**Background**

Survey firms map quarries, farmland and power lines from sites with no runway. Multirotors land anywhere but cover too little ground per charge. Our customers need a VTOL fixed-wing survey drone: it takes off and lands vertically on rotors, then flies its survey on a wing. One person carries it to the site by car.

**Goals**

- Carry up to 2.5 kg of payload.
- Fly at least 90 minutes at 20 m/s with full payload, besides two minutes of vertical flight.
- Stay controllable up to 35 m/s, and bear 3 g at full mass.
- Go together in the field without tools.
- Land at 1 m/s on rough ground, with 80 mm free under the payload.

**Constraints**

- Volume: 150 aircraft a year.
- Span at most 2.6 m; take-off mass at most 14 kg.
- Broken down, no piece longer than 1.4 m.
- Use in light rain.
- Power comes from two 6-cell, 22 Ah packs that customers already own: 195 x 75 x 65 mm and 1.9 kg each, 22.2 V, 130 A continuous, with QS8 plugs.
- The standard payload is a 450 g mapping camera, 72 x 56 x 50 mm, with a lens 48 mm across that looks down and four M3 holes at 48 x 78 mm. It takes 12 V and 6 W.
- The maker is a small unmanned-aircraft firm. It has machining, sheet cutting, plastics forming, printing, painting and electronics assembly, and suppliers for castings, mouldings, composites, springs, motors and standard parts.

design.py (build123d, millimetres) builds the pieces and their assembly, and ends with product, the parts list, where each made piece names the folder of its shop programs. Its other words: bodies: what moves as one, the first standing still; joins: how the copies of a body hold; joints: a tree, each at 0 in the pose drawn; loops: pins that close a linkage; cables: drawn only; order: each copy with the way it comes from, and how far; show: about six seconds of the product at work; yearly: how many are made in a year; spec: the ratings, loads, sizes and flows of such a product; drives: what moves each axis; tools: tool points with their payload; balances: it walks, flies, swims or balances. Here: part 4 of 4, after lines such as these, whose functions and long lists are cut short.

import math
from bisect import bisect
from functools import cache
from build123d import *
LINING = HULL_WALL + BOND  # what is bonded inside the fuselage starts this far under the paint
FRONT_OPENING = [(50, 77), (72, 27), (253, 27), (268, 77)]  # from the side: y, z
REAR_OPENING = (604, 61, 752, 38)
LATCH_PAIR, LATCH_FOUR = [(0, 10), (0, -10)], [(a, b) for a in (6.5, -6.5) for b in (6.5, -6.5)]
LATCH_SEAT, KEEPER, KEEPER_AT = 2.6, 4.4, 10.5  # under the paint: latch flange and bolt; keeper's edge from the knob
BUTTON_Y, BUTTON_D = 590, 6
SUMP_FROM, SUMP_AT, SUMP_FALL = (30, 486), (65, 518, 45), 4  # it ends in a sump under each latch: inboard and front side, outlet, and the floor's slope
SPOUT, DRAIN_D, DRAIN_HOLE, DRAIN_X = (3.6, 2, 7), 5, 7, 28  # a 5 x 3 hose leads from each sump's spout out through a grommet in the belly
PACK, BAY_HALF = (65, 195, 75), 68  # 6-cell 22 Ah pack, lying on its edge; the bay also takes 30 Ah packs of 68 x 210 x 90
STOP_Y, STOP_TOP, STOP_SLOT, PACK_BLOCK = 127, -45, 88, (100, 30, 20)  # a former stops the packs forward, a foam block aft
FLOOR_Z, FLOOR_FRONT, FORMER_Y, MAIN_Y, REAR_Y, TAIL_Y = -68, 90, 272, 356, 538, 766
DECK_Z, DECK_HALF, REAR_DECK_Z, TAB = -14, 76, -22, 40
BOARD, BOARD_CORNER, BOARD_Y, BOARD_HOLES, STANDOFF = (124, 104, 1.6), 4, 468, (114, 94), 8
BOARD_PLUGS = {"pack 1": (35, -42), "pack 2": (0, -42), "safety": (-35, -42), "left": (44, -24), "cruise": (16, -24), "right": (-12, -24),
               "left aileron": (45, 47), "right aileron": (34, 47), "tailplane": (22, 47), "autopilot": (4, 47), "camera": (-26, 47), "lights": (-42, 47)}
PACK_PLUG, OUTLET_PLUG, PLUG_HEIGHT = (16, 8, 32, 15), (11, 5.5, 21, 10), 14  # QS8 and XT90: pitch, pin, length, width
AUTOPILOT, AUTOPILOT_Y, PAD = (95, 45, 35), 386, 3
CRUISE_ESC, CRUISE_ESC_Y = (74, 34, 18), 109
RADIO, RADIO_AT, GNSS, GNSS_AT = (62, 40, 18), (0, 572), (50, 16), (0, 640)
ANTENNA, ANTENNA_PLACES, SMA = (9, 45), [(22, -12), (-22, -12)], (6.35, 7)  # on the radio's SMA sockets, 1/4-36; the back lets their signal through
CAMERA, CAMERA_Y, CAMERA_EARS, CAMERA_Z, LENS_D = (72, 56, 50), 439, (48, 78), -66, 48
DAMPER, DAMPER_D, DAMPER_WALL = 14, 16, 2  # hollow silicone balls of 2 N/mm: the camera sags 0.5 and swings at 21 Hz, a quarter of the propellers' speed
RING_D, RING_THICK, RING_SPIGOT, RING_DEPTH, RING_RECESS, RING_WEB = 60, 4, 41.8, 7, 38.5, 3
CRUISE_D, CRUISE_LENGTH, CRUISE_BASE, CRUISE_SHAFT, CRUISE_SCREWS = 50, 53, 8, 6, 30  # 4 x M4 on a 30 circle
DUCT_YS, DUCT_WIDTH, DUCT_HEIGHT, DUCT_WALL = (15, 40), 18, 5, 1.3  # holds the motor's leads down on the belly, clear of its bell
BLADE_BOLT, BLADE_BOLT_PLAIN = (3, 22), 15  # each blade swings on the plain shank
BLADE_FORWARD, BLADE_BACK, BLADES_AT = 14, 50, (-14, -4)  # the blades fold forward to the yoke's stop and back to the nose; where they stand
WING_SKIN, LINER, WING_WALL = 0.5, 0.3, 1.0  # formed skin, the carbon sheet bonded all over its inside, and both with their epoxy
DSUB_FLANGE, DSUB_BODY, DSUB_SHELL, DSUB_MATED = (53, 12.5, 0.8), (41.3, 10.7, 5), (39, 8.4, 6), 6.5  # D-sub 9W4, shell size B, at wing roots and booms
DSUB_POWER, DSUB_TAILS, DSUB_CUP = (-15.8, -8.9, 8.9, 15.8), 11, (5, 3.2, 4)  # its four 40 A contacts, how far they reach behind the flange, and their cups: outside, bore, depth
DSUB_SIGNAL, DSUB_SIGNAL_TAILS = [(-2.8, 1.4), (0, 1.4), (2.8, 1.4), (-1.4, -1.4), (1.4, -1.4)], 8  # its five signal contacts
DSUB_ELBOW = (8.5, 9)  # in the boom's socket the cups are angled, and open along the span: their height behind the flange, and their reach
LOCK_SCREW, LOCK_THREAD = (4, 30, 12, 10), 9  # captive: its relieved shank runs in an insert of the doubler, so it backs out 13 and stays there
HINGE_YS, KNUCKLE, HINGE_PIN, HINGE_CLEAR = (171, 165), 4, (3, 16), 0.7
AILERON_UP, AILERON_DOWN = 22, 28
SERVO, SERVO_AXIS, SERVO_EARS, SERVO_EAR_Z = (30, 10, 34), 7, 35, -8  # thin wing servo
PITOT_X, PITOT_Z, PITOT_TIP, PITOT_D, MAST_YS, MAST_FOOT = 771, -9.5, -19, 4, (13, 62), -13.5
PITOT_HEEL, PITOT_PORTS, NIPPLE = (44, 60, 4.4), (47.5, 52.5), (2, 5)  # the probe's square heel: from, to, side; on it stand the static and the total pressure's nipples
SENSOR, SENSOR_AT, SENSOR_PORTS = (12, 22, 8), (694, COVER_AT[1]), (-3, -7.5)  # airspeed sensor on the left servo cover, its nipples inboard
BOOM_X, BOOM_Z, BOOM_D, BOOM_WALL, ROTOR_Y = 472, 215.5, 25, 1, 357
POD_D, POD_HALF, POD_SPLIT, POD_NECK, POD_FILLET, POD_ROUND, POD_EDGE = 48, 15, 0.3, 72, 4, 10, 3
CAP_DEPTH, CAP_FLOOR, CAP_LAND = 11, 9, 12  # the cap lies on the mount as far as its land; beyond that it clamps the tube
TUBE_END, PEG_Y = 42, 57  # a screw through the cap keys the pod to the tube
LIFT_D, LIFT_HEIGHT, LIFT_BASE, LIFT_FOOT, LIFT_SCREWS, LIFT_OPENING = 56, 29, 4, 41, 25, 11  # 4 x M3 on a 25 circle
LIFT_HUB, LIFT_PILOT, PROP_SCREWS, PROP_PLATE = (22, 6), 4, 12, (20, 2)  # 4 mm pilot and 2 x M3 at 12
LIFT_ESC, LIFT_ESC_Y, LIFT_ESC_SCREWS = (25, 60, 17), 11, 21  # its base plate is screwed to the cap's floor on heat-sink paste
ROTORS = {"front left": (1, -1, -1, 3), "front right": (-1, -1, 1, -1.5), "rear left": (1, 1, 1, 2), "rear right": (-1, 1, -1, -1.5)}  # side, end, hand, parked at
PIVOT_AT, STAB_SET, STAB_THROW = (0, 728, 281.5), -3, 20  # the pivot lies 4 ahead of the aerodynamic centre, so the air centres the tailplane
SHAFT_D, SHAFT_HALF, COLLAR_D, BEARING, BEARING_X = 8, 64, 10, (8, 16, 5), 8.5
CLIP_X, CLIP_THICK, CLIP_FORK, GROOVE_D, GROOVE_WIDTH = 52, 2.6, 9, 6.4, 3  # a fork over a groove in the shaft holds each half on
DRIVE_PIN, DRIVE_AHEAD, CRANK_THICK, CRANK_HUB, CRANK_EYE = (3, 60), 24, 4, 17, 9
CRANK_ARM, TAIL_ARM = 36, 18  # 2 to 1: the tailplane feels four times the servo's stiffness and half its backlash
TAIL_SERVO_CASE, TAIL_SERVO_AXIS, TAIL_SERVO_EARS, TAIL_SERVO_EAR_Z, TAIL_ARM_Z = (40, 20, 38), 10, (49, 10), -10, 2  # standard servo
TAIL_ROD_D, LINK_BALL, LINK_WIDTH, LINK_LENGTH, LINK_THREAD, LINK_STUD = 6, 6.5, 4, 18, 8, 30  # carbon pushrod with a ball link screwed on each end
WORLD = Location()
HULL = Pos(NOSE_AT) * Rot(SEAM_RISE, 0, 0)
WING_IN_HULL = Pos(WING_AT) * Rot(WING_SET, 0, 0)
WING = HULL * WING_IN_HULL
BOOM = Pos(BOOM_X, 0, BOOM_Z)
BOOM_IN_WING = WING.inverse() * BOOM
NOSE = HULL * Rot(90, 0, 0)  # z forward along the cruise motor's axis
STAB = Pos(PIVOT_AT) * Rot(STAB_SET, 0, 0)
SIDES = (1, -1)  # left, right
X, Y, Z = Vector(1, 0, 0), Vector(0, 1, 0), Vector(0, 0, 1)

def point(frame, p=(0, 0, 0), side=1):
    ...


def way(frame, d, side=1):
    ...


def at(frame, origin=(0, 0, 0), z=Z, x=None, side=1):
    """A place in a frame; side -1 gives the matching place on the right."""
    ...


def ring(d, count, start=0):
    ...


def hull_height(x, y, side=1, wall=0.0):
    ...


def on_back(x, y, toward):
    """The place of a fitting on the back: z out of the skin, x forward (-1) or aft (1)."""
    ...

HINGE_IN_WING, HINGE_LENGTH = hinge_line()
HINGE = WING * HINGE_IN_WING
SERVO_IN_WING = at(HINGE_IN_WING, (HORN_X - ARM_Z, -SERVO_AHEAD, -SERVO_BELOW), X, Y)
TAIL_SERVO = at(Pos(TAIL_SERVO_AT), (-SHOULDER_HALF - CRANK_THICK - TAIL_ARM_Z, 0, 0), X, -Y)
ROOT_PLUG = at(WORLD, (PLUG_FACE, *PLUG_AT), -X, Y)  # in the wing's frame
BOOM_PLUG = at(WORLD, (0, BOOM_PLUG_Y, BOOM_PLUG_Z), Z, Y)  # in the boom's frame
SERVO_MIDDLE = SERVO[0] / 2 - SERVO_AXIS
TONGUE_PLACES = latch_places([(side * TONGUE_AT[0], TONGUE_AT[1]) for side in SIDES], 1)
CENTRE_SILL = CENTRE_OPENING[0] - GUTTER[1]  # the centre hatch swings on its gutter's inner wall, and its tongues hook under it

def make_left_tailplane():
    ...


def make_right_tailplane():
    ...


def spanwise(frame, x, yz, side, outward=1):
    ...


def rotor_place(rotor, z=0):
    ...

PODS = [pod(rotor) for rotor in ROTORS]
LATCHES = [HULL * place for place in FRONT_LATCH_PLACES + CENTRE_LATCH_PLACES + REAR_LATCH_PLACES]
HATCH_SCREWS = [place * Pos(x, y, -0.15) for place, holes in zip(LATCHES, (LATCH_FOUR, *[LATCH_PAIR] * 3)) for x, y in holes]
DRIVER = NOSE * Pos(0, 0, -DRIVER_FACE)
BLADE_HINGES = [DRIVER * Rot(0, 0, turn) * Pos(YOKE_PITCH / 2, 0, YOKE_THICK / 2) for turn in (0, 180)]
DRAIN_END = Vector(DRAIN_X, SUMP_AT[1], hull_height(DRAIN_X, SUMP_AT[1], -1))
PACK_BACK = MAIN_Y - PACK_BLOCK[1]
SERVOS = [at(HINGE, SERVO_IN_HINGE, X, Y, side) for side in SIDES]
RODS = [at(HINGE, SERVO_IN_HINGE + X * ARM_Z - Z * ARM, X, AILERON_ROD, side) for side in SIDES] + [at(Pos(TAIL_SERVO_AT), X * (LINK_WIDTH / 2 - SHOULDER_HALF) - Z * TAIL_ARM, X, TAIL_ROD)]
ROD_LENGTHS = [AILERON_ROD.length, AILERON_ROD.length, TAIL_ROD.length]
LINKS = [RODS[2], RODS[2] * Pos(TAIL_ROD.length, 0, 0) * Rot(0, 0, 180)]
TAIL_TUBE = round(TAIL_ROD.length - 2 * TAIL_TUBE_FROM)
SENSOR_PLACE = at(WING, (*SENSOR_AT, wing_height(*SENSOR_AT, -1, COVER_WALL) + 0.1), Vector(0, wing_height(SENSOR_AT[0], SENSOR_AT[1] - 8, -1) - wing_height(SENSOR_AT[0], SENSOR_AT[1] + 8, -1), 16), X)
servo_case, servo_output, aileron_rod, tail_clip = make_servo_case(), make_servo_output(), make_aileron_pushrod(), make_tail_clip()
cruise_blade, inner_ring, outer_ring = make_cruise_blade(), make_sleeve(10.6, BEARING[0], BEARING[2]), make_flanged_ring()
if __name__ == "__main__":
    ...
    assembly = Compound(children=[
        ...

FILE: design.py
        *[spanwise(STAB, BEARING_X, (0, 0), side) * outer_ring for side in SIDES],  # Bearing outer ring
        STAB * make_left_tailplane(),  # Left tailplane-1
        STAB * make_right_tailplane(),  # Right tailplane-1
        *[at(STAB, (side * CLIP_X, 0, 0), X, Y) * tail_clip for side in SIDES],  # Tail clip
    ])


# ---------------------------------------------------------------- product
WHITE, BLACK, RAW = "#f1f2f4 paint", "#141517 paint", "#3a3c40 plastic"
CARBON = {"material": "carbon fibre", "finish": "#222326 plastic"}
LIFT_MOTOR = "brushless outrunner motor 5015, 260 KV, 52 V 45 A, with angle sensor"
CRUISE_UNIT = "brushless outrunner motor 4425, 230 KV, 52 V 50 A, with angle sensor, shaft 6 with flat and cross hole"
TAIL_SERVO_UNIT, LINK_UNIT = "digital standard servo 40 x 20 x 38, steel gears, 5 V 2.5 A, 1.8 N m, with tapped arm", "ball link M3, bore 3, 4 wide"
SERVO_UNIT, LATCH_UNIT = "digital wing servo 30 x 10 x 34, steel gears, 5 V 2 A, 0.8 N m, with arm", "sprung canopy slide latch 18 x 25"
FOLDING_PROPELLER = "folding carbon propeller 19 x 12 with 48 mm yoke, bore 8"
CONNECTOR, FLANGED_BEARING = "D-sub mixed connector 9W4, 4 x 40 A + 5 signal, solder cups", "flanged ball bearing F688, 8 x 16 x 5"


def made(material, finish, *names):
    return {name: {"folder": name.lower().replace(" ", "_"), "material": material, "finish": finish} for name in names}


def both(*names):
    return [f"{hand} {name}" for name in names for hand in ("Left", "Right")]


def tapped(d, pitch, places, first, last, male=False):
    return [{"male": male, "d": d, "pitch": pitch, "from": [x, y, first], "to": [x, y, last]} for x, y in places]


def bought(name, grams, finish="black plastic", material="ABS", **more):
    return {"bought": name, "grams": grams, "finish": finish, "material": material, **more}


def standard(name, finish=None):
    return {"bought": name, **({"finish": finish} if finish else {})}


def copies(name, count, group=0):
    """The group-th run of count copies of a piece."""
    return [f"{name}-{group * count + k + 1}" for k in range(count)]


def joined(how, first, *others):
    return [[first, other, how] for other in others]


def listed(v):
    return [round(c, 4) for c in v]


def put(names, frame=None, toward=None, travel=40, side=1, path=None, **more):
    step = {"put": [names] if isinstance(names, str) else names, **more}
    if path:
        step["path"] = [listed(way(frame, move, side)) for move in path]
    elif toward:
        step.update({"from": listed(way(frame, toward, side)), "travel": travel})
    return step


pieces = {
    **made("PC", WHITE, "Back", *both("upper skin", "lower skin")),
    **made("PC", BLACK, "Belly"),
    **made("PA12", WHITE, "Front hatch", "Centre hatch", "Rear hatch", "Pitot mast", *both("root rib", "wing tip", "servo cover", "aileron", "tailplane")),
    **made("PA12", BLACK, "Payload tray", "Spinner", "Boom saddle", "Tail clip", "Tail cover", *both("fin half")),
    **made("PA12", RAW, "Nose former", "Leg block", "Payload frame", "Tail servo bracket", "Inner hinge rib", "Outer hinge rib", "Pitot seat",
           *both("root doubler", "boom block", "front seam strip", "rear seam strip")),
    **made("PA12", "#e4e4e0 plastic", "Front coaming", "Centre coaming", "Rear coaming", *both("servo rib")),
    **made("plywood", "plywood", "Floor former", "Main frame", "Rear frame", "Tail frame", "Battery floor", "Avionics deck", "Rear deck",
           "Rib A", "Rib B", "Rib C", "Rib D", "Pack stop", "Aileron web"),
    **made("aluminium 6061-T6", "black anodised", "Motor mount", "Pod cap", "Nose ring", "Propeller driver"),
    **made("aluminium 6061-T6", "#c4c6c9 anodised", "Propeller plate"),
    **made("aluminium 6061-T6", "aluminium", "Hatch tongue", "Tail crank"),
    **made("spring steel", WHITE, "Leg"),
    **made("aluminium 7075-T6", "aluminium", "Tail shaft"),
    **made("stainless steel 304", "stainless steel", "Aileron pushrod"),
    **made("FR4", "green", "Power board"),
    "Joiner": {"bought": "carbon tube 20 x 17 x 968", "grams": 130, **CARBON},
    "Centre sleeve": {"bought": "carbon tube 22 x 20 x 176", "grams": 17, **CARBON},
    "Wing sleeve": {"bought": "carbon tube 22 x 20 x 393", "grams": 38, **CARBON},
    "Spar": {"bought": "carbon tube 12 x 10 x 820", "grams": 43, **CARBON},
    **{name: {"bought": f"carbon sheet {LINER}, plies at 0/90 and 45, cut to outline", "grams": grams, **CARBON} for face, grams in (("upper", 86), ("lower", 83)) for name in both(f"{face} liner")},
    **{name: {"bought": "woven carbon tape 25 x 1047, laid in epoxy", "grams": 10, **CARBON} for name in both("nose tape")},
    "Tail pushrod": {"bought": f"carbon tube 6 x 3 x {TAIL_TUBE}", "grams": 11, **CARBON},
    "Incidence pin": {"bought": "carbon rod 6 x 30", "grams": 1.3, **CARBON},
    "Boom": {"bought": f"carbon tube 25 x 23 x {2 * (ROTOR_Y - TUBE_END)}, cut and drilled to order", "grams": 73, **CARBON},
    "Clockwise propeller": {"bought": "carbon propeller 17.5 x 6, clockwise", "grams": 30, **CARBON},
    "Counter-clockwise propeller": {"bought": "carbon propeller 17.5 x 6, counter-clockwise", "grams": 30, **CARBON},

    "Cruise blade": bought(FOLDING_PROPELLER, 22, "#141517 plastic", "carbon fibre"),
    "Propeller yoke": bought(FOLDING_PROPELLER, 20, "black anodised", "aluminium 7075"),
    "Drain grommet": bought("rubber grommet 5 x 7 x 1.5", 0.1, "black rubber", "rubber EPDM"),
    "Lead bush": bought("oval nylon insulating cable bush 21 x 11", 0.1, material="PA6"),
    "Lift motor base": bought(LIFT_MOTOR, 25, "black anodised", "aluminium 7075", threads=tapped(3, 0.5, ring(LIFT_SCREWS, 4, 45), 0, LIFT_BASE)),
    "Lift motor windings": bought(LIFT_MOTOR, 90, "copper", "copper on silicon steel"),
    "Lift motor bell": bought(LIFT_MOTOR, 65, "black anodised", "aluminium and steel", threads=tapped(3, 0.5, ring(PROP_SCREWS, 2), LIFT_HEIGHT, LIFT_HEIGHT - 5)),
    "Cruise motor base": bought(CRUISE_UNIT, 45, "black anodised", "aluminium 7075", threads=tapped(4, 0.7, ring(CRUISE_SCREWS, 4, 45), 0, CRUISE_BASE)),
    "Cruise motor windings": bought(CRUISE_UNIT, 180, "copper", "copper on silicon steel"),
    "Cruise motor bell": bought(CRUISE_UNIT, 125, "black anodised", "aluminium and steel"),
    "Lift controller": bought("brushless speed controller 60 V 60 A, 60 x 25 x 17, CAN, with propeller parking, 440 uF and tapped base plate", 48, "black anodised", "aluminium",
                              threads=tapped(2, 0.4, ring(LIFT_ESC_SCREWS, 2), 0, 4)),
    "Cruise controller": bought("brushless speed controller 60 V 80 A, CAN, with propeller parking and heat sink, motor current limited to 50 A", 90, "black anodised", "aluminium"),
    "Servo case": bought(SERVO_UNIT, 24, "red anodised", "aluminium"),
    "Servo output": bought(SERVO_UNIT, 2, "aluminium", "aluminium"),
    "Tail servo case": bought(TAIL_SERVO_UNIT, 55),
    "Tail servo output": bought(TAIL_SERVO_UNIT, 5, "aluminium", "aluminium", threads=tapped(3, 0.5, [(0, TAIL_ARM)], TAIL_ARM_Z + CRANK_THICK, TAIL_ARM_Z)),
    "Ball link": bought(LINK_UNIT, 0.8, material="PA6-GF30", threads=[{"male": False, "d": 3, "pitch": 0.5, "from": [LINK_LENGTH, 0, 0], "to": [LINK_LENGTH - LINK_THREAD - 1, 0, 0]}]),
    "Link ball": bought(LINK_UNIT, 0.7, "steel", "steel"),
    "Pack": bought("lithium battery pack 6S 22.2 V 22 Ah, 130 A, 220 A peak, with protection, thermistor and QS8 anti-spark lead", 1900, "#2d5fa8 plastic", "lithium cells in PVC"),
    "Pack block": bought("self-adhesive foam block 100 x 30 x 20", 3, "#55575a plastic", "foam"),
    "Pack strap": bought("hook-and-loop battery strap 20 x 600", 8, "#c0281e fabric", "fabric", flexible=True),
    "Safety plug": bought("QS8 anti-spark loop key in its board socket, 150 A, 300 A peak", 36, material="PA6"),
    "Arming button": bought("lit arming push button 6 mm, 3.3 V", 2),
    "Autopilot": bought("autopilot: flight controller on its carrier circuit board, 5 V 3 W", 75, "#d9731a plastic"),
    "Autopilot pad": bought("self-adhesive damping foam pad 90 x 40 x 3", 2, "#55575a plastic", "foam"),
    "Radio": bought("telemetry and control radio 2.4 GHz, 5 V 4 W with heat sink, self-adhesive", 50, "aluminium", "aluminium",
                    threads=tapped(SMA[0], 0.7, ANTENNA_PLACES, RADIO[2], RADIO[2] + SMA[1], True)),
    "Antenna": bought("stub antenna 2.4 GHz, SMA", 4, threads=tapped(SMA[0], 0.7, [(0, 0)], 0, SMA[1] + 0.5)),
    "Satellite receiver": bought("satellite receiver with compass, 5 V, self-adhesive", 35),
    "Airspeed sensor": bought("differential pressure airspeed sensor, CAN, 4.5 to 6 V, 40 mA, two 2 mm hose nipples", 4),
    "Pitot tube": bought("pitot-static probe 4 x 79, with two upright 2 mm hose nipples on its heel", 2, "aluminium", "aluminium"),
    "Camera": bought("mapping camera 12 V 6 W with 35 mm lens", 450, "#26272a paint", "aluminium"),
    "Damper": bought("hollow silicone damping ball 16 x 14, 40 Shore A, 2 N/mm, M3 stud 5 mm and tapped hole", 2.5, "black rubber", "silicone",
                     threads=tapped(3, 0.5, [(0, 0)], 0, -5, True) + tapped(3, 0.5, [(0, 0)], DAMPER, DAMPER - 4.5)),
    "Latch case": bought(LATCH_UNIT, 3, "black anodised", "aluminium", threads=tapped(2, 0.4, LATCH_PAIR + LATCH_FOUR, -LATCH_SEAT, -LATCH_SEAT - 2)),
    "Latch bolt": bought(LATCH_UNIT, 1, "blackened steel", "steel"),
    **{name: bought(f"{CONNECTOR}, {name.split()[1]}", 14, "steel", "steel") for name in ("Root plug", "Root socket", "Boom plug")},
    "Boom socket": bought(f"{CONNECTOR}, socket with right-angle power contacts", 16, "steel", "steel"),
    "Wing lock screw": bought("captive knurled thumb screw M4 x 30, shank relieved to 3, head 12 x 10", 4, "red anodised", "aluminium 7075",
                              threads=tapped(4, 0.7, [(0, 0)], LOCK_THREAD - LOCK_SCREW[1], -LOCK_SCREW[1], True)),
    "Left boom screw": bought("knurled thumb screw M5 x 45, head 10 x 9, red", 5, "red anodised", "aluminium 7075", threads=tapped(5, 0.8, [(0, 0)], -25, -45, True)),
    "Right boom screw": bought("knurled thumb screw M5 x 45, head 10 x 9, black", 5, "black anodised", "aluminium 7075", threads=tapped(5, 0.8, [(0, 0)], -25, -45, True)),
    "Boom spacer": bought("aluminium spacer 8 x 5.3 x 35", 2.7, "black anodised", "aluminium"),
    "Standoff": bought("aluminium hexagon standoff M3 x 8, tapped through", 0.4, "aluminium", "aluminium", threads=tapped(3, 0.5, [(0, 0)], 0, STANDOFF)),
    "Rod retainer": bought("push-on retainer 3 mm", 0.1, "blackened steel", "spring steel"),
    # screws into metal go in with thread-locking compound, and inserts are knurled and set hot
    "Bearing inner ring": bought(FLANGED_BEARING, 1.3, "steel", "steel"), "Bearing outer ring": bought(FLANGED_BEARING, 3, "steel", "steel"),
    "Driver pin": bought("slotted spring pin ISO 8752 2.5 x 16, heavy duty, 4.38 kN", 0.368, "oiled spring steel", "spring steel", flexible=True),
    "Blade screw": bought("socket head blade bolt M3 x 22, class 12.9, plain shank 15", 1.5, "steel", "steel", threads=tapped(3, 0.5, [(0, 0)], -BLADE_BOLT_PLAIN, -BLADE_BOLT[1], True)),
    "Fin dowel": standard("ISO2338 3x10"), "Link stud": standard("ROD M3x30"), "Link nut": standard("ISO4035 M3"), "Link screw": standard("ISO7380 M3x8"), "Tail servo screw": standard("TAPPING 2.9x9.5"),
    "Controller screw": standard("ISO4762 M2x5", "blackened steel"), "Pod key screw": standard("ISO4762 M3x6", "blackened steel"),
    "Hinge pin": standard("ISO2338 3x16"), "Drive pin": bought("hardened dowel pin 3 m6 x 60, steel", 3.3, "ground steel", "hardened steel, 60 HRC"),
    "Nose insert": standard("INSERT M2.5x4"), "M3 insert": standard("INSERT M3x5"), "M4 insert": standard("INSERT M4x8"), "M5 insert": standard("INSERT M5x8"),
    "Hatch screw": standard("ISO10642 M2x5", "#77797c steel"), "Tongue screw": standard("ISO10642 M2x8", "#77797c steel"),
    "Nose ring screw": standard("ISO7380 M2.5x8", "stainless steel"), "Mast screw": standard("TAPPING 2.2x13"),
    "Leg screw": standard("ISO7380 M4x16"), "Leg washer": standard("ISO7089 M4"), "Leg nut": standard("ISO10511 M4"),
    "Tail cover insert": standard("INSERT M2.5x4"), "Tail cover screw": standard("ISO7380 M2.5x6", "blackened steel"),
    "Board screw": standard("ISO7380 M3x6"), "Camera screw": standard("ISO7380 M3x6"), "Tray screw": standard("ISO7380 M3x12", "blackened steel"),
    "Propeller screw": standard("ISO7380 M3x12", "blackened steel"), "Spinner screw": standard("ISO7380 M3x12", "stainless steel"), "Servo screw": standard("TAPPING 2.2x6.5"),
    "Blade nut": standard("ISO10511 M3"),
    "Cruise motor screw": standard("ISO4762 M4x8", "blackened steel"), "Lift motor screw": standard("ISO4762 M3x6"),
    "Clamp screw": standard("ISO4762 M3x10", "blackened steel"), "Pod screw": standard("ISO4762 M3x16", "blackened steel"),
    "Driver set screw": standard("ISO4026 M4x5"), "Propeller washer": standard("ISO7089 M8"), "Propeller nut": standard("ISO7040 M8"),
}

PROPELLERS = ["Clockwise propeller-1", "Counter-clockwise propeller-1", "Counter-clockwise propeller-2", "Clockwise propeller-2"]
HANDS = [("Left", 1, 1), ("Right", -1, 2)]  # name, side, number of its copies
SURFACES = ["left aileron", "right aileron", "tailplane"]
bodies = {
    "frame": [],
    **{f"{rotor} rotor": [f"Lift motor bell-{k + 1}", PROPELLERS[k], f"Propeller plate-{k + 1}", *copies("Propeller screw", 2, k)] for k, rotor in enumerate(ROTORS)},
    "cruise rotor": ["Cruise motor bell-1", "Propeller driver-1", "Driver set screw-1", "Driver pin-1", "Propeller yoke-1", *copies("Blade screw", 2), *copies("Blade nut", 2),
                     "Propeller washer-1", "Propeller nut-1", "Spinner-1", "Spinner screw-1"],
    "left blade": ["Cruise blade-1"], "right blade": ["Cruise blade-2"],
    "left aileron": ["Left aileron-1"], "right aileron": ["Right aileron-1"],
    "tailplane": ["Tail shaft-1", "Tail crank-1", "Drive pin-1", *copies("Bearing inner ring", 2), "Left tailplane-1", "Right tailplane-1", *copies("Tail clip", 2), "Link ball-2", "Link screw-2"],
    **{f"{name} servo": [f"Servo output-{k + 1}"] for k, name in enumerate(SURFACES[:2])},
    "tailplane servo": ["Tail servo output-1", "Link ball-1", "Link screw-1"],
    **{f"{name} pushrod": [f"Aileron pushrod-{k + 1}", *copies("Rod retainer", 2, k)] for k, name in enumerate(SURFACES[:2])},
    "tailplane pushrod": ["Tail pushrod-1", *copies("Link stud", 2), *copies("Link nut", 2), *copies("Ball link", 2)],
}


def hinge(name, on, place, axis, **more):
    return {"name": name, "type": "hinge", "on": on, "moves": name, "at": listed(place), "axis": listed(axis), **more}


SURFACE_AXES = [way(HINGE, X * side, side) for side in SIDES] + [X]  # positive raises the trailing edge
SURFACE_PLACES = [point(HINGE, (HINGE_LENGTH / 2, 0, 0), side) for side in SIDES] + [Vector(PIVOT_AT)]
THROWS = [[-AILERON_DOWN, AILERON_UP]] * 2 + [[-STAB_THROW, STAB_THROW]]
joints = [
    *[hinge(f"{rotor} rotor", "frame", point(rotor_place(rotor, LIFT_HEIGHT)), Z) for rotor in ROTORS],
    hinge("cruise rotor", "frame", point(DRIVER), way(DRIVER, Z)),  # its blades reach below the feet: it runs in the air only, and its controller parks it level for landing
    *[hinge(name, "cruise rotor", point(place), way(place, Y), range=[-BLADE_FORWARD - folded, BLADE_BACK - folded], holds_by="load")  # spinning throws them out, the airstream folds them
      for name, place, folded in zip(("left blade", "right blade"), BLADE_HINGES, BLADES_AT)],
    *[hinge(name, "frame", SURFACE_PLACES[k], SURFACE_AXES[k], range=THROWS[k]) for k, name in enumerate(SURFACES)],
    *[hinge(f"{name} servo", "frame", point(place), axis) for name, place, axis in zip(SURFACES, [*SERVOS, TAIL_SERVO], SURFACE_AXES)],
    *[hinge(f"{name} pushrod", f"{name} servo", point(RODS[k]), SURFACE_AXES[k]) for k, name in enumerate(SURFACES)],
]
# Each lift rotor gives 31 N in hover (4900 rpm, 0.73 N m) and 70 N at most; at 35 m/s an aileron asks 0.25 N m and the tailplane up to 0.3 (1.3 if it stalls).
# The tail servo turns 43 degrees for the tailplane's 20. A servo and linkage of only 10 N m/rad thus hold the tailplane with 40, which puts its flutter above 60 m/s.
# The cruise controller's 50 A limit holds its motor to 2.0 N m: about 6500 rpm standing still, and the full 8000 at 35 m/s.
drives = [
    *[{"joint": f"{rotor} rotor", "by": [f"Lift motor base-{k + 1}", f"Lift motor bell-{k + 1}"], "rated": 0.9, "peak": 1.6, "speed": 45000} for k, rotor in enumerate(ROTORS)],
    {"joint": "cruise rotor", "by": ["Cruise motor base-1", "Cruise motor bell-1"], "rated": 1.2, "peak": 2.0, "speed": 48000},
    *[{"joint": name, "by": [f"Servo case-{k + 1}", f"Servo output-{k + 1}"], "rated": 0.3, "peak": 0.8, "speed": 500} for k, name in enumerate(SURFACES[:2])],
    {"joint": "tailplane", "by": ["Tail servo case-1", "Tail servo output-1"], "rated": 0.7 * CRANK_ARM / TAIL_ARM, "peak": 1.8 * CRANK_ARM / TAIL_ARM, "speed": 350 * TAIL_ARM / CRANK_ARM},
]

joins = [
    *joined("glue", "Belly-1", "Back-1", "Nose former-1", "Leg block-1", "Pack stop-1", "Floor former-1", "Main frame-1", "Rear frame-1", "Tail frame-1", "Payload frame-1", "Left fin half-1", "Right fin half-1"),
    *joined("glue", "Back-1", "Nose former-1", "Rear frame-1", "Tail frame-1", "Front coaming-1", "Centre coaming-1", "Rear coaming-1", "Left root doubler-1", "Right root doubler-1",
            "Arming button-1", "Left fin half-1", "Right fin half-1"),
    *joined("glue", "Battery floor-1", "Leg block-1", "Pack stop-1", "Floor former-1", "Main frame-1", "Cruise controller-1", "Pack block-1"),
    *[[shell, f"{strip}-1", "glue"] for shell in ("Belly-1", "Back-1") for strip in both("front seam strip", "rear seam strip")],
    *joined("press", "Driver pin-1", "Propeller driver-1", "Cruise motor bell-1"),
    *joined("glue", "Tail pushrod-1", *copies("Link stud", 2)),
    *joined("glue", "Avionics deck-1", "Main frame-1", "Rear frame-1", "Autopilot pad-1"),
    *joined("glue", "Rear deck-1", "Rear frame-1", "Tail frame-1", "Radio-1", "Satellite receiver-1"),
    *joined("glue", "Autopilot pad-1", "Autopilot-1"), *joined("solder", "Power board-1", "Safety plug-1"),  # only the socket is soldered; the key pulls out of it
    *joined("press", "Nose former-1", *copies("Nose insert", 6)), *joined("press", "Left fin half-1", *copies("Tail cover insert", 2)),
    *joined("press", "Payload frame-1", *copies("M3 insert", 4)), *joined("press", "Payload tray-1", *copies("M3 insert", 4, 1)),
    *[[strap, other, "tie"] for strap in copies("Pack strap", 2) for other in ("Pack-1", "Pack-2", "Battery floor-1")],
    *[[f"Latch bolt-{k + 1}", f"{where} coaming-1", "snap"] for k, where in enumerate(("Front", "Centre", "Centre", "Rear"))],  # sprung bolts, 2 under their keepers, that slide 5 by hand
    *joined("glue", "Left fin half-1", "Right fin half-1"), *joined("glue", "Tail crank-1", "Tail shaft-1", "Drive pin-1"),
    *joined("glue", "Pitot mast-1", "Pitot tube-1"), *joined("glue", "Left lower liner-1", "Pitot seat-1"), *joined("glue", "Left servo cover-1", "Airspeed sensor-1"),
    *[[wire, retainer, "press"] for name in SURFACES[:2] for wire, *retainers in [bodies[f"{name} pushrod"]] for retainer in retainers],
    *[join for k in range(4) for join in joined("clamp", f"Boom-{k % 2 + 1}", f"Motor mount-{k + 1}", f"Pod cap-{k + 1}")],
    *[[mount, bush, "glue"] for mount, bush in zip(copies("Motor mount", 4), copies("Lead bush", 4))],
]
for hand, side, n in HANDS:
    root, block, servo_rib, tip = (f"{hand} {name}-1" for name in ("root rib", "boom block", "servo rib", "wing tip"))
    ribs = [f"{name}-{n}" for name in ("Rib A", "Rib B", "Inner hinge rib", "Rib C", "Rib D", "Outer hinge rib")]
    joins += [
        *joined("glue", f"{hand} root doubler-1", "Belly-1", "Centre sleeve-1", f"Root socket-{n}"),
        *joined("glue", f"{hand} upper skin-1", f"{hand} lower skin-1"),
        *[join for face in ("upper", "lower") for join in joined("glue", f"{hand} {face} skin-1", f"{hand} {face} liner-1", f"{hand} nose tape-1")],
        *[join for face in ("upper", "lower") for join in joined("glue", f"{hand} {face} liner-1", root, block, servo_rib, tip, *ribs, f"Aileron web-{n}")],
        *joined("glue", f"Wing sleeve-{n}", root, block, *ribs[:2]), *joined("glue", f"Spar-{n}", block, servo_rib, tip, *ribs[1:]),
        *joined("glue", root, f"Incidence pin-{n}", f"Root plug-{n}"), *joined("press", root, f"M4 insert-{n}"), *joined("press", f"{hand} root doubler-1", f"M4 insert-{2 + n}"),
        *joined("glue", block, f"Boom socket-{n}"), *joined("press", block, *copies("M5 insert", 2, n - 1)),
        *joined("glue", f"Aileron web-{n}", *ribs[3:5]),
        *[[holder, pin, "glue"] for holder, pin in zip((ribs[2], servo_rib, ribs[5]), copies("Hinge pin", 3, n - 1))],
        *joined("glue", f"Boom saddle-{n}", f"Boom-{n}", f"Boom plug-{n}", *copies("Boom spacer", 2, n - 1)),
        *joined("glue", f"{hand} fin half-1", f"Bearing outer ring-{n}", *copies("Fin dowel", 3)), *joined("glue", "Tail shaft-1", f"Bearing inner ring-{n}"),
        *joined("snap", "Tail shaft-1", f"Tail clip-{n}"),
    ]


def group(name, *steps):
    return {"group": name, "steps": list(steps)}


def hatch_steps(name, latches, screws, edge, toward, extra=()):
    """A hatch with its latches; its tongues go under the edge (y) first, then it swings shut."""
    steps = [put(f"{name} hatch-1"), *[put([f"Latch case-{k + 1}", f"Latch bolt-{k + 1}"], LATCHES[k], -Z, 20) for k in latches], *extra,
             *[put(f"Hatch screw-{k + 1}", HATCH_SCREWS[k], Z, 12) for k in screws]]
    tilt = math.radians(14)
    swing = {"at": listed(point(HULL, (0, edge, hull_height(0, edge)))), "axis": listed(X * toward), "angle": math.degrees(tilt)}
    return [group(f"{name} hatch", *steps), put(f"@{name} hatch", HULL, path=[Vector(0, toward * math.cos(tilt), math.sin(tilt)) * 12, Z * 90], turn=swing)]


def wing_steps(hand, side, n):
    def out(names, travel, frame=WING, toward=X):
        return put(names, frame, toward, travel, side)
    pins, retainers = copies("Hinge pin", 3, n - 1), copies("Rod retainer", 2, n - 1)
    return [
        group(f"{hand} root", put(f"{hand} root rib-1"), out([f"M4 insert-{n}", f"Incidence pin-{n}"], 45), out(f"Root plug-{n}", 30, toward=-X)),
        group(f"{hand} block", put(f"{hand} boom block-1"), out(copies("M5 insert", 2, n - 1), 30, BOOM, Z), out(f"Boom socket-{n}", 30, BOOM, -Z)),
        group(f"{hand} servo", put(f"{hand} servo cover-1"), out([f"Servo case-{n}", f"Servo output-{n}"], 40, HINGE, Z), out(copies("Servo screw", 2, n - 1), 20, HINGE),
              *[put("Airspeed sensor-1", WING, Z, 30)] * (side > 0)),
        *[group("pitot", put("Pitot mast-1"), put("Pitot tube-1", WING, Y, 90))] * (side > 0),
        group(f"{hand} lower shell", put(f"{hand} lower skin-1"), out(f"{hand} lower liner-1", 30, toward=Z), out(f"{hand} nose tape-1", 30, toward=Y + Z * 0.7),
              *[put("Pitot seat-1", WING, Z, 20)] * (side > 0)),
        group(f"{hand} upper shell", put(f"{hand} upper skin-1"), out(f"{hand} upper liner-1", 40, toward=-Z)),
        group(f"{hand} wing", put(f"@{hand} root"), out(f"Wing sleeve-{n}", 40), out(f"Rib A-{n}", 300), out(f"Rib B-{n}", 180), out(f"@{hand} block", 50), out(f"Spar-{n}", 200),
              out(f"Inner hinge rib-{n}", 640), out(f"Rib C-{n}", 530), out(f"{hand} servo rib-1", 500), out(f"Rib D-{n}", 300), out(f"Aileron web-{n}", 90, toward=Y),
              out(f"Outer hinge rib-{n}", 190), out(f"{hand} aileron-1", 70, HINGE, Y), out(pins[2], 20, HINGE),
              *[put(pin, HINGE, path=[X * toward * (HINGE_PIN[1] + 0.5), -Z * 30], side=side) for pin, toward in zip(pins, (-1, 1))],
              out(f"{hand} wing tip-1", 40), put(f"@{hand} lower shell", WING, path=[Vector(0, -16, -5), -Z * 50]),
              out(f"@{hand} upper shell", 50, toward=Z), out(f"@{hand} servo", 40, toward=-Z), out(copies("Servo screw", 4, n), 15, toward=-Z),
              *[put("@pitot", WING, -Z, 20), put(copies("Mast screw", 2), WING, -Z, 20)] * (side > 0),
              out(f"Aileron pushrod-{n}", 15, HINGE), out(retainers, 10, HINGE, -X)),
        out(f"@{hand} wing", 420), put(f"Wing lock screw-{n}", WING, path=[-X * 44, Z * 90], side=side),
    ]


def boom_steps(hand, side, n):
    steps, pods = [], (n - 1, n + 1)
    for k in pods:
        m = k + 1
        steps += [group(f"lift drive {m}", put(f"Motor mount-{m}"), put(f"Lead bush-{m}", WORLD, -Z, 20), put([f"Lift motor base-{m}", f"Lift motor windings-{m}", f"Lift motor bell-{m}"], WORLD, Z),
                        put(copies("Lift motor screw", 4, k), WORLD, -Z, 25)),
                  group(f"pod cap {m}", put(f"Pod cap-{m}"), put(f"Lift controller-{m}", WORLD, Z, 25), put(copies("Controller screw", 2, k), WORLD, -Z, 15))]
    fitting = [step for k in pods for step in (put(f"@lift drive {k + 1}", WORLD, Z), put(f"@pod cap {k + 1}", WORLD, -Z),
                                               put([f"Pod key screw-{k + 1}", *copies("Pod screw", 2, k), *copies("Clamp screw", 2, k)], WORLD, -Z, 25))]
    return [*steps, group(f"{hand} boom", put(f"Boom-{n}"), put(f"Boom saddle-{n}", WORLD, Y, 420), put(copies("Boom spacer", 2, n - 1), WORLD, -Z, 40),
                          put(f"Boom plug-{n}", WORLD, Z, 20), *fitting),
            put(f"@{hand} boom", WORLD, -Z, 70), put(copies(f"{hand} boom screw", 2), WORLD, -Z, 50)]


PACK_SWING = {"at": listed(point(HULL, (0, PACK_BACK, FLOOR_Z + PACK_BLOCK[2]))), "axis": [-1, 0, 0], "angle": 28}
order = [
    put("Belly-1"),
    group("payload frame", put("Payload frame-1"), put(copies("M3 insert", 4), HULL, -Z, 20)), put("@payload frame", HULL, Z, 120),
    put("Leg block-1", HULL, Z, 110), put(copies("Drain grommet", 2), HULL, Z, 20),
    group("nose", put("Nose former-1"), put(copies("Nose insert", 6), NOSE, Z, 10), put("Nose ring-1", NOSE, Z, 15), put(copies("Nose ring screw", 6), NOSE, Z, 15),
          put(["Cruise motor base-1", "Cruise motor windings-1", "Cruise motor bell-1"], NOSE, -Z, 40), put(copies("Cruise motor screw", 4), NOSE, Z, 25)),
    put("@nose", HULL, Z, 70),
    group("deck", put("Avionics deck-1"), put(copies("Standoff", 4), HULL, Z, 15), put(copies("Board screw", 4), HULL, -Z, 15)),
    group("rear deck", put("Rear deck-1"), put(copies("Standoff", 2, 2), HULL, Z, 15), put(copies("Board screw", 2, 2), HULL, -Z, 15)),
    group("frames", put("Main frame-1"), put("Battery floor-1", HULL, -Y, 20), put("Pack stop-1", HULL, -Y, 45), put("Floor former-1", HULL, -Z, 20), put("@deck", HULL, Z, 20), put("Rear frame-1", HULL, Y, 20),
          put("@rear deck", HULL, Y, 20), put("Tail frame-1", HULL, Y, 20), *[put(f"{hand} rear seam strip-1", HULL, X, 20, side) for hand, side, _ in HANDS]),
    put("@frames", HULL, Z, 130), *[put(f"{hand} front seam strip-1", HULL, path=[-X * 3, Z * 60], side=side) for hand, side, _ in HANDS],
    put(copies("Leg", 2), HULL, -Z, 20), put(copies("Leg screw", 6), HULL, -Z, 20), put(copies("Leg washer", 6), HULL, Z, 25), put(copies("Leg nut", 6), HULL, Z, 25),
    group("power board", put("Power board-1"), put("Safety plug-1", HULL, Z, 15)), put("@power board", HULL, Z, 80), put(copies("Board screw", 10)[6:], HULL, Z, 50),
    put(["Autopilot pad-1", "Cruise controller-1", "Pack block-1", "Radio-1", "Satellite receiver-1"], HULL, Z, 110), put(["Autopilot-1", *copies("Antenna", 2)], HULL, Z, 60),
    *[group(f"ball link {k + 1}", put([f"Ball link-{k + 1}", f"Link ball-{k + 1}"]), put(f"Link stud-{k + 1}", place, X, 15), put(f"Link nut-{k + 1}", place, X, 25))
      for k, place in enumerate(LINKS)],
    group("tail rod", put("Tail pushrod-1"), *[put(f"@ball link {k + 1}", place, -X, 25) for k, place in enumerate(LINKS)]),
    group("pivot", put("Tail shaft-1"), put("Tail crank-1", WORLD, -X, 70), put("Drive pin-1", WORLD, X, 40),
          *[put([f"Bearing inner ring-{n}", f"Bearing outer ring-{n}"], WORLD, X, 60, side) for _, side, n in HANDS],
          put("@tail rod", WORLD, X, 15)),
    group("tail servo", put("Tail servo bracket-1"), put(["Tail servo case-1", "Tail servo output-1"], WORLD, X, 40), put(copies("Tail servo screw", 4), WORLD, X, 20)),
    group("tail", put("Right fin half-1"), put(copies("Fin dowel", 3), WORLD, X, 15), put("@pivot", WORLD, X, 80), put("Left fin half-1", WORLD, X, 80),
          put("Link screw-2", WORLD, X, 25), put(copies("Tail cover insert", 2), WORLD, X, 15),
          put("@tail servo", WORLD, -X, 20), put("Link screw-1", WORLD, X, 15)),
    put("@tail", HULL, Z, 90), put(copies("Board screw", 2, 5), HULL, Z, 80), put("Tail cover-1", WORLD, X, 15), put(copies("Tail cover screw", 2), WORLD, X, 15),
    group("back", put("Back-1"), put(["Front coaming-1", "Centre coaming-1", "Rear coaming-1"], HULL, -Z, 90),
          *[put(f"{hand} root doubler-1", HULL, path=[-X * 20, -Z * 70], side=side) for hand, side, _ in HANDS],
          *[put(f"M4 insert-{2 + n}", WING, -X, 20, side) for _, side, n in HANDS],
          put("Centre sleeve-1", WING, X, 190), *[put(f"Root socket-{n}", WING, path=[-X * 20, -Z * 70], side=side) for _, side, n in HANDS], put("Arming button-1", HULL * on_back(0, BUTTON_Y, 1), Z, 20)),
    put("@back", HULL, Z, 110),
    put("Propeller driver-1", NOSE, Z, 25), put("Driver pin-1", NOSE, Y, 40), put("Driver set screw-1", NOSE, X, 30),
    put("Joiner-1", WING, X, 600),
    *[step for hand in HANDS for step in wing_steps(*hand)],
    *[step for hand in HANDS for step in boom_steps(*hand)],
    *[put(f"{hand} tailplane-1", STAB, X, 70, side) for hand, side, _ in HANDS], put(copies("Tail clip", 2), STAB, Z, 20),
    group("payload", put("Payload tray-1"), put(copies("M3 insert", 4, 1), HULL, Z, 10), put(copies("Damper", 4), HULL, Z, 10), put("Camera-1", HULL, Z, 45), put(copies("Camera screw", 4), HULL, Z, 50)),
    put("@payload", HULL, -Z, 100), put(copies("Tray screw", 4), HULL, -Z, 20),
    put(PROPELLERS, WORLD, Z, 15), put(copies("Propeller plate", 4), WORLD, Z, 10), put(copies("Propeller screw", 8), WORLD, Z, 15),
    group("cruise propeller", put(["Propeller yoke-1", *copies("Cruise blade", 2)]), *[put(f"Blade screw-{k + 1}", place, -Y, 20) for k, place in enumerate(BLADE_HINGES)],
          *[put(f"Blade nut-{k + 1}", place, Y, 10) for k, place in enumerate(BLADE_HINGES)]),
    *[put(name, NOSE, Z, 40) for name in ("@cruise propeller", "Propeller washer-1", "Propeller nut-1", "Spinner-1", "Spinner screw-1")],
    *[put(pack, HULL, path=[Vector(0, -math.cos(a := math.radians(PACK_SWING["angle"])), math.sin(a)) * 260], turn=PACK_SWING) for pack in copies("Pack", 2)],
    put(copies("Pack strap", 2), in_place="tied"),
    *hatch_steps("Rear", [3], [8, 9], REAR_OPENING[0], 1),
    *hatch_steps("Centre", [1, 2], range(4, 8), CENTRE_SILL, 1),
    *hatch_steps("Front", [0], range(4), FRONT_OPENING[-1][0] - 1.5, -1,
                 [step for k, place in enumerate(TONGUE_PLACES) for step in (put(f"Hatch tongue-{k + 1}", HULL * place, -Z, 15), put(copies("Tongue screw", 2, k), HULL * place, Z, 12))]),
]


def cable(d, colour, frame, *corners, side=1, bend=4):
    """A cable by its corners, each rounded to a radius of bend diameters or to what the straights leave."""
    corners = [point(frame, corner, side) for corner in corners]
    runs = [b - a for a, b in zip(corners, corners[1:])]
    room = [run.length * (0.9 if k in (0, len(runs) - 1) else 0.48) for k, run in enumerate(runs)]
    through = [(corners[0], runs[0])]
    for k, (corner, before, after) in enumerate(zip(corners[1:], runs, runs[1:])):
        reach = min(max(bend * d * math.tan(math.radians(before.get_angle(after)) / 2), d), *room[k:k + 2])
        through += [(corner - before.normalized() * reach, before), (corner + after.normalized() * reach, after)]
    return {"d": d, "finish": f"{colour} rubber", "through": [["frame", listed(p), listed(heading.normalized())] for p, heading in (*through, (corners[-1], runs[-1]))]}


def rising(start, z):
    """Straight up out of a plug."""
    return start, Vector(start.X, start.Y, z)


def on_board(name, aside=0.0, height=PLUG_HEIGHT):
    x, y = BOARD_PLUGS[name]
    return Vector(x + aside, BOARD_Y + y, DECK_Z + STANDOFF + BOARD[2] + height)


def on_autopilot(x, row):
    return Vector(x, AUTOPILOT_Y + 11 * row, DECK_Z + PAD + 14)


def on_root(contact, tail, socket=False):
    """Where a lead ends on a contact of the left root's plug, in the wing's frame, or of its socket, in the fuselage's."""
    return point(WING_IN_HULL * ROOT_PLUG, (*contact, DSUB_MATED + tail)) if socket else point(ROOT_PLUG, (*contact, -tail))


def along_deck(start, high, lane, turn, end, side):
    """From the power board to a root socket: aft in a slack loop, then forward along the deck's edge, far under the wing's lock screw, and up into the cup."""
    corners = (lane, turn, high), (lane, turn, LANE_Z), (lane, end.Y, LANE_Z), (lane, end.Y, end.Z), end
    return *rising(start, high), *(point(WORLD, corner, side) for corner in corners)


def under_lock(k):
    """The way of the k-th thin lead between the safety plug and the right wing's lock screw, and on over the relays."""
    x, z = -54 - 3 * (k % 2), 6 + 3 * (k // 2)
    return (x, 412, z), (x, 438, z), (x + 9, 472, z + 7), (x + 9, 545, z + 7)


# Rails, all from the power board; none of the wiring shows outside
#   44.4 V (50.4 V full): 45 A in hover, 75 A in the climb, 125 A in the transition, 182 A with every drive at its peak. Two 6-cell packs, each with its own
#       short-circuit cut-out, are joined in series on the board (QS8, 8 AWG). The safety plug (QS8) cuts the motor bus, and with it all five drives.
#   Motor bus, with capacitors and a suppressor: an XT90 for each wing (37 A in the climb, 66 A peak). From it each lift controller has its own 14 AWG pair (33 A peak),
#       on its own two 40 A contacts of the root and boom connectors. The controller lies in its pod, and has three 14 AWG phase leads and an angle sensor's lead to its motor.
#       An XT90 and 12 AWG pair for the cruise controller (50 A), which has three phase leads and an angle sensor's lead in the nose former's duct.
#   Four converters of 5 A, each on its own fuse ahead of the safety plug:
#       5.4 V, 5.0 behind its diode, for the autopilot, and by it radio and satellite receiver (1.6 A in all);
#       5.3 V for the tail servo (2.5 A), on an outlet of its own; through a second diode it takes over the autopilot if that one's converter fails;
#       5.3 V for the aileron servos (2 A each), an outlet each; the airspeed sensor (40 mA) branches off at the left servo, on the same cover;
#       12 V for the camera and a spare outlet for lights (2 A), each behind a relay that the autopilot works.
#   Signals leave the autopilot: to each wing root the aileron's pulse and a CAN pair, which goes to the boom's two controllers and, on the left, on to the airspeed sensor;
#       and a lead each to cruise controller, tail servo, radio, satellite receiver, camera and arming button, which stops all motors. The antennas stand on the radio.
#   One pin-out holds for both halves of all four 9W4 connectors. Power contacts, from the front: front plus, front minus, rear minus, rear plus.
#       Signal contacts: 0 V, 5.3 V and pulse (not used at the booms), CAN high, CAN low.
LIFT_LEADS = [((x, 0), colour, end) for x, colour, end in zip(DSUB_POWER, ("red", "black", "black", "red"), (-1, -1, 1, 1))]  # contact, colour, front or rear controller
SIGNAL_CORES = list(zip(DSUB_SIGNAL, ("brown", "red", "orange", "white", "blue")))
SERVO_CORES, CAN_CORES, LEAD_D, CORE_D, IN_CUP = SIGNAL_CORES[:3], SIGNAL_CORES[3:], 3, 1.2, 2
POLES, LANE_X, LANE_Z = ((1, "black"), (-1, "red")), 56.5, 1
SMALL_PLUG, PACK_LEAD, NOSE_DECK = 7, FLOOR_Z + PACK[2] - 10, FLOOR_Z + CRUISE_ESC[2]
TAIL_LEAD = point(HULL.inverse() * TAIL_SERVO, (TAIL_SERVO_CASE[0] - TAIL_SERVO_AXIS, 0, 5 - TAIL_SERVO_CASE[2]))
BOOM_SOCKET, SENSOR_IN_WING = BOOM_IN_WING * BOOM_PLUG * Pos(0, 0, DSUB_MATED), WING.inverse() * SENSOR_PLACE
WING_LEAD = point(SERVO_IN_WING, (SERVO_MIDDLE, 0, -SERVO[2]))
SERVO_WAY, CORE_PLACES = [(170, 130, 13.5), (440, 131, 14), (495, 131, 14), (540, 133, 9), (650, 136, 8), WING_LEAD - X * 15, WING_LEAD], [Vector(0, *yz) for yz in ring(1.4, 3)]
SENSOR_LEADS = [point(SENSOR_IN_WING, (-SENSOR[0] / 2, 2 + 1.5 * k, 3)) for k in range(4)]  # CAN high, CAN low, 0 V, 5.3 V
ESC_FRONT, ESC_BACK = CRUISE_ESC_Y - CRUISE_ESC[1] / 2, ROTOR_Y - LIFT_ESC_Y - LIFT_ESC[1] / 2
WINDINGS_Z, ESC_TOP = POD_HALF + LIFT_BASE + 1, LIFT_ESC[2] - CAP_FLOOR
PHASES, PHASE_END, POD_LEAD_Z = (((-2.6, -13), -LEAD_D, "red"), ((0, -11.2), 0, "yellow"), ((2.6, -13), LEAD_D, "blue")), 36, ESC_TOP + 2  # start on the windings, x along the controller, colour
ANGLE_LEAD = [(0, -13.4, WINDINGS_Z), (0, -14.2, POD_LEAD_Z), (13.7, -14.2, POD_LEAD_Z), (13.7, 14.2, POD_LEAD_Z), (8, 14.2, ESC_TOP)]

cables = [
    *[cable(6, colour, HULL, (x + 8 * pole, PACK_BACK, PACK_LEAD), (x + 8 * pole, MAIN_Y - 3, PACK_LEAD), (x + 8 * pole, MAIN_Y - 3, 53),
            *rising(on_board(name, pole * PACK_PLUG[0] / 2), 53)[::-1]) for name, x in (("pack 1", 26), ("pack 2", -18)) for pole, colour in POLES],
    *[cable(4, colour, HULL, *rising(on_board("cruise", pole * OUTLET_PLUG[0] / 2), 28), (78 - 2.5 * pole, 488 - 5 * pole, 28), (78 - 2.5 * pole, 488 - 5 * pole, -6),
            (78 - 2.5 * pole, 146, -6), (62, CRUISE_ESC_Y + 6 * pole, -30), *rising(Vector(26, CRUISE_ESC_Y + 6 * pole, NOSE_DECK), -30)[::-1]) for pole, colour in POLES],
    *[cable(d, colour, HULL, (x, ESC_FRONT, FLOOR_Z + 6), (x, 52, FLOOR_Z + 6), *[(x, y, hull_height(x, y, -1, LINING + DUCT_HEIGHT / 2)) for y in (DUCT_YS[1], 25, RING_DEPTH + 4)],
            (x, RING_DEPTH + 4, -math.sqrt(CRUISE_D ** 2 / 4 - x * x))) for d, x, colour in ((3.5, -6, "red"), (3.5, -2, "yellow"), (3.5, 2, "blue"), (2, 6, "grey"))],
    cable(2.5, "grey", HULL, *rising(on_autopilot(-42, -1), 13), (-46, 348, 13), (-76, 335, 13), (-76, 146, 0), (-60, CRUISE_ESC_Y, -30), *rising(Vector(-26, CRUISE_ESC_Y, NOSE_DECK), -30)[::-1]),
    cable(3, "orange", HULL, *rising(on_board("autopilot", height=SMALL_PLUG), 20), (30, 460, 20), (35, 420, 20), *rising(on_autopilot(34, 1), 20)[::-1]),
    cable(2.5, "orange", HULL, *rising(on_board("tailplane", height=SMALL_PLUG), 25), (0, 552, 25), (-12, 600, 20), TAIL_LEAD - Y * 25 + X * 3, TAIL_LEAD + X * 3),
    cable(2.5, "grey", HULL, *rising(on_autopilot(-26, 1), 14), *under_lock(2), (-45, RADIO_AT[1], REAR_DECK_Z + 5), (-RADIO[0] / 2, RADIO_AT[1], REAR_DECK_Z + 5)),
    cable(2.5, "grey", HULL, *rising(on_autopilot(-34, 1), 12), *under_lock(0), (-42, GNSS_AT[1], REAR_DECK_Z + 6), (-GNSS[0] / 2, GNSS_AT[1], REAR_DECK_Z + 6)),
    cable(1.5, "orange", HULL, *rising(on_autopilot(-42, 1), 9.5), *under_lock(1), TAIL_LEAD - Y * 25, TAIL_LEAD),
    cable(2, "grey", HULL, *rising(on_autopilot(-34, -1), 15), (-53, 389, 13), *under_lock(3), (-48, 580, 24), *rising(point(on_back(0, BUTTON_Y, 1), (0, 0, -12)), 26)[::-1]),
    *[cable(2.5, colour, HULL, *lead, (x, REAR_Y - 12, 15), (x, REAR_Y - 12, CAMERA_Z + 20), (x, CAMERA_Y + CAMERA[1] / 2, CAMERA_Z + 20)) for colour, x, lead in (
        ("grey", 26, [*rising(on_autopilot(42, 1), 14), (35, 418, 14), (28, 460, 14)]), ("orange", -8, rising(on_board("camera", height=SMALL_PLUG), 15)))],
    *[cable(CORE_D, colour, WING, *rising(point(BOOM_SOCKET, (*contact, DSUB_SIGNAL_TAILS)), 14.2), (495, 126 + contact[0], 14.2), (540, 126 + contact[0], 8), (635, end.Y, 5), end - X * 25, end)
      for (contact, colour), end in zip(CAN_CORES, SENSOR_LEADS)],
    *[cable(CORE_D, colour, WING, WING_LEAD + aside + Z * 1.5, WING_LEAD + aside + Z * 3 - X * 42, end - X * 25, end) for (_, colour), aside, end in zip(SERVO_CORES, CORE_PLACES, SENSOR_LEADS[2:])],
]
for y, port, x in zip(PITOT_PORTS, SENSOR_PORTS, (645, 650)):  # hoses for static and total pressure: over the spar, in a loop that lets the servo's cover or the mast come off
    start = point(SENSOR_IN_WING, (-SENSOR[0] / 2, port, SENSOR[2] / 2))
    cables.append(cable(3, "white", WING, start, start - X * 15, (x + 8, start.Y, 13), (x, 100, 16), (x, 85, 16), (x, y, 6.3),
                        *rising(Vector(PITOT_X, y, PITOT_Z + PITOT_HEEL[2] / 2), 6.3)[::-1], bend=3))
for hand, side, _ in HANDS:
    for k, (contact, colour, end) in enumerate(LIFT_LEADS):
        plus, closer = colour == "red", 127 + 0.7 * contact[0]
        outlet = on_board(hand.lower(), OUTLET_PLUG[0] / 2 * (-1 if plus else 1)) + Y * end * LEAD_D / 2
        root, elbow = on_root(contact, DSUB_TAILS - IN_CUP), point(BOOM_SOCKET, (contact[0], DSUB_ELBOW[1] - IN_CUP, DSUB_ELBOW[0]))
        cup, x = point(BOOM_PLUG, (*contact, IN_CUP - DSUB_TAILS)), 7.4 if plus else -7.4
        cables += [
            cable(LEAD_D, colour, HULL, *along_deck(outlet, 24.2 if k == 3 else 21, LANE_X + 3.2 * k, 466 + 4 * k, on_root(contact, DSUB_TAILS - IN_CUP, True), side), bend=3),
            cable(LEAD_D, colour, WING, root, root + X * 25, (170, closer, 9), (400, closer, 9), elbow - X * 30, elbow, side=side),
            cable(LEAD_D, colour, BOOM, *rising(cup, -6), (x, cup.Y + end * 19, -4.5), (x, end * (ESC_BACK - 40), -4.5), (0.6 * x, end * (ESC_BACK - 15), -2), (0.6 * x, end * ESC_BACK, -2), side=side, bend=3),
        ]
    for k, (contact, colour) in enumerate(SIGNAL_CORES):
        cup, root = on_root(contact, DSUB_SIGNAL_TAILS, True), on_root(contact, DSUB_SIGNAL_TAILS)
        if k < 2:  # the servo's supply comes from the power board, the rest from the autopilot
            outlet = on_board(f"{hand.lower()} aileron", 2.5 * (0.5 - k), SMALL_PLUG)
            cables.append(cable(CORE_D, colour, HULL, *along_deck(outlet, 18.5 + 1.3 * k, LANE_X + 13 + 1.3 * k, 500, cup, side)))
        else:
            cables.append(cable(CORE_D, colour, HULL, *rising(on_autopilot(26, -1) + Y * 1.5 * k, 20), (45, cup.Y, 20), cup - X * 16, cup, side=side))
        if k < len(SERVO_CORES):
            cables.append(cable(CORE_D, colour, WING, root, root + X * 25, *(Vector(p) + CORE_PLACES[k] for p in SERVO_WAY), side=side))
    for (contact, colour), z in zip(CAN_CORES, (1.5, 0.2)):
        root, above, below = on_root(contact, DSUB_SIGNAL_TAILS), point(BOOM_SOCKET, (*contact, DSUB_SIGNAL_TAILS)), point(BOOM_PLUG, (*contact, -DSUB_SIGNAL_TAILS))
        cables += [
            cable(CORE_D, colour, WING, root, root + X * 12, (170, above.Y, 9), (425, above.Y, 9), (450, above.Y, 14.2), *rising(above, 14.2)[::-1], side=side),
            *[cable(CORE_D, colour, BOOM, *rising(below, z), (7, below.Y + end * 8, z), (7, end * (ESC_BACK - 40), z), (0, end * (ESC_BACK - 15), z), (0, end * ESC_BACK, z), side=side) for end in SIDES],
        ]
    hose = *rising(Vector(SUMP_AT) - Z * 2, 24), (79.5, DRAIN_END.Y, 0), (79.5, DRAIN_END.Y, -24), *rising(DRAIN_END - Z, -78)[::-1]  # from the sump, outboard of board and deck
    cables.append(cable(DRAIN_D, "white", HULL, *hose, side=side, bend=3))
for place in PODS:  # the motor's leads come down through its base and the bush and lie along the controller, the angle sensor's round the screw heads
    cables += [cable(LEAD_D, colour, place, (*start, WINDINGS_Z), (x, start[1], POD_LEAD_Z), (x, PHASE_END - 3, POD_LEAD_Z), (x, PHASE_END, ESC_TOP), bend=3) for start, x, colour in PHASES]
    cables.append(cable(1.5, "grey", place, *ANGLE_LEAD, bend=3))

SPIN = {f"{rotor} rotor": hand for rotor, (_, _, hand, _) in ROTORS.items()}
product = {
    "name": "VTOL fixed-wing survey drone",
    "yearly": 150,
    "pieces": pieces, "bodies": bodies, "joins": joins, "joints": joints, "drives": drives, "order": order, "cables": cables,
    "loops": [{"between": [f"{name} pushrod", name], "at": listed(point(RODS[k], (ROD_LENGTHS[k], 0, 0))), "axis": listed(SURFACE_AXES[k])} for k, name in enumerate(SURFACES)],
    "balances": True,  # it flies; on the ground it stands on two legs and the fin
    "tools": [{"on": "Payload tray-1", "at": listed(point(HULL, (0, CAMERA_Y, CAMERA_Z))), "payload_kg": 2.5}],
    "show": [
        {"move": {"left aileron": AILERON_UP, "right aileron": -AILERON_DOWN, "tailplane": STAB_THROW}, "seconds": 0.7},
        {"move": {"left aileron": -AILERON_DOWN, "right aileron": AILERON_UP, "tailplane": -STAB_THROW}, "seconds": 0.9},
        {"move": {"left aileron": 0, "right aileron": 0, "tailplane": 0, **{name: hand * 1080 for name, hand in SPIN.items()}}, "seconds": 1.6, "steady": True},
        {"move": {"cruise rotor": 720, "left blade": -BLADES_AT[0], "right blade": -BLADES_AT[1], "tailplane": 6, **{name: hand * 2160 for name, hand in SPIN.items()}}, "seconds": 1.5, "steady": True},
        {"move": {"cruise rotor": 1800, "left aileron": 12, "right aileron": -12, "tailplane": 0}, "seconds": 1.5, "steady": True},
    ],
    "spec": {"grams": 10450, "size": [2300, None, None], "volts": 44.4},
}
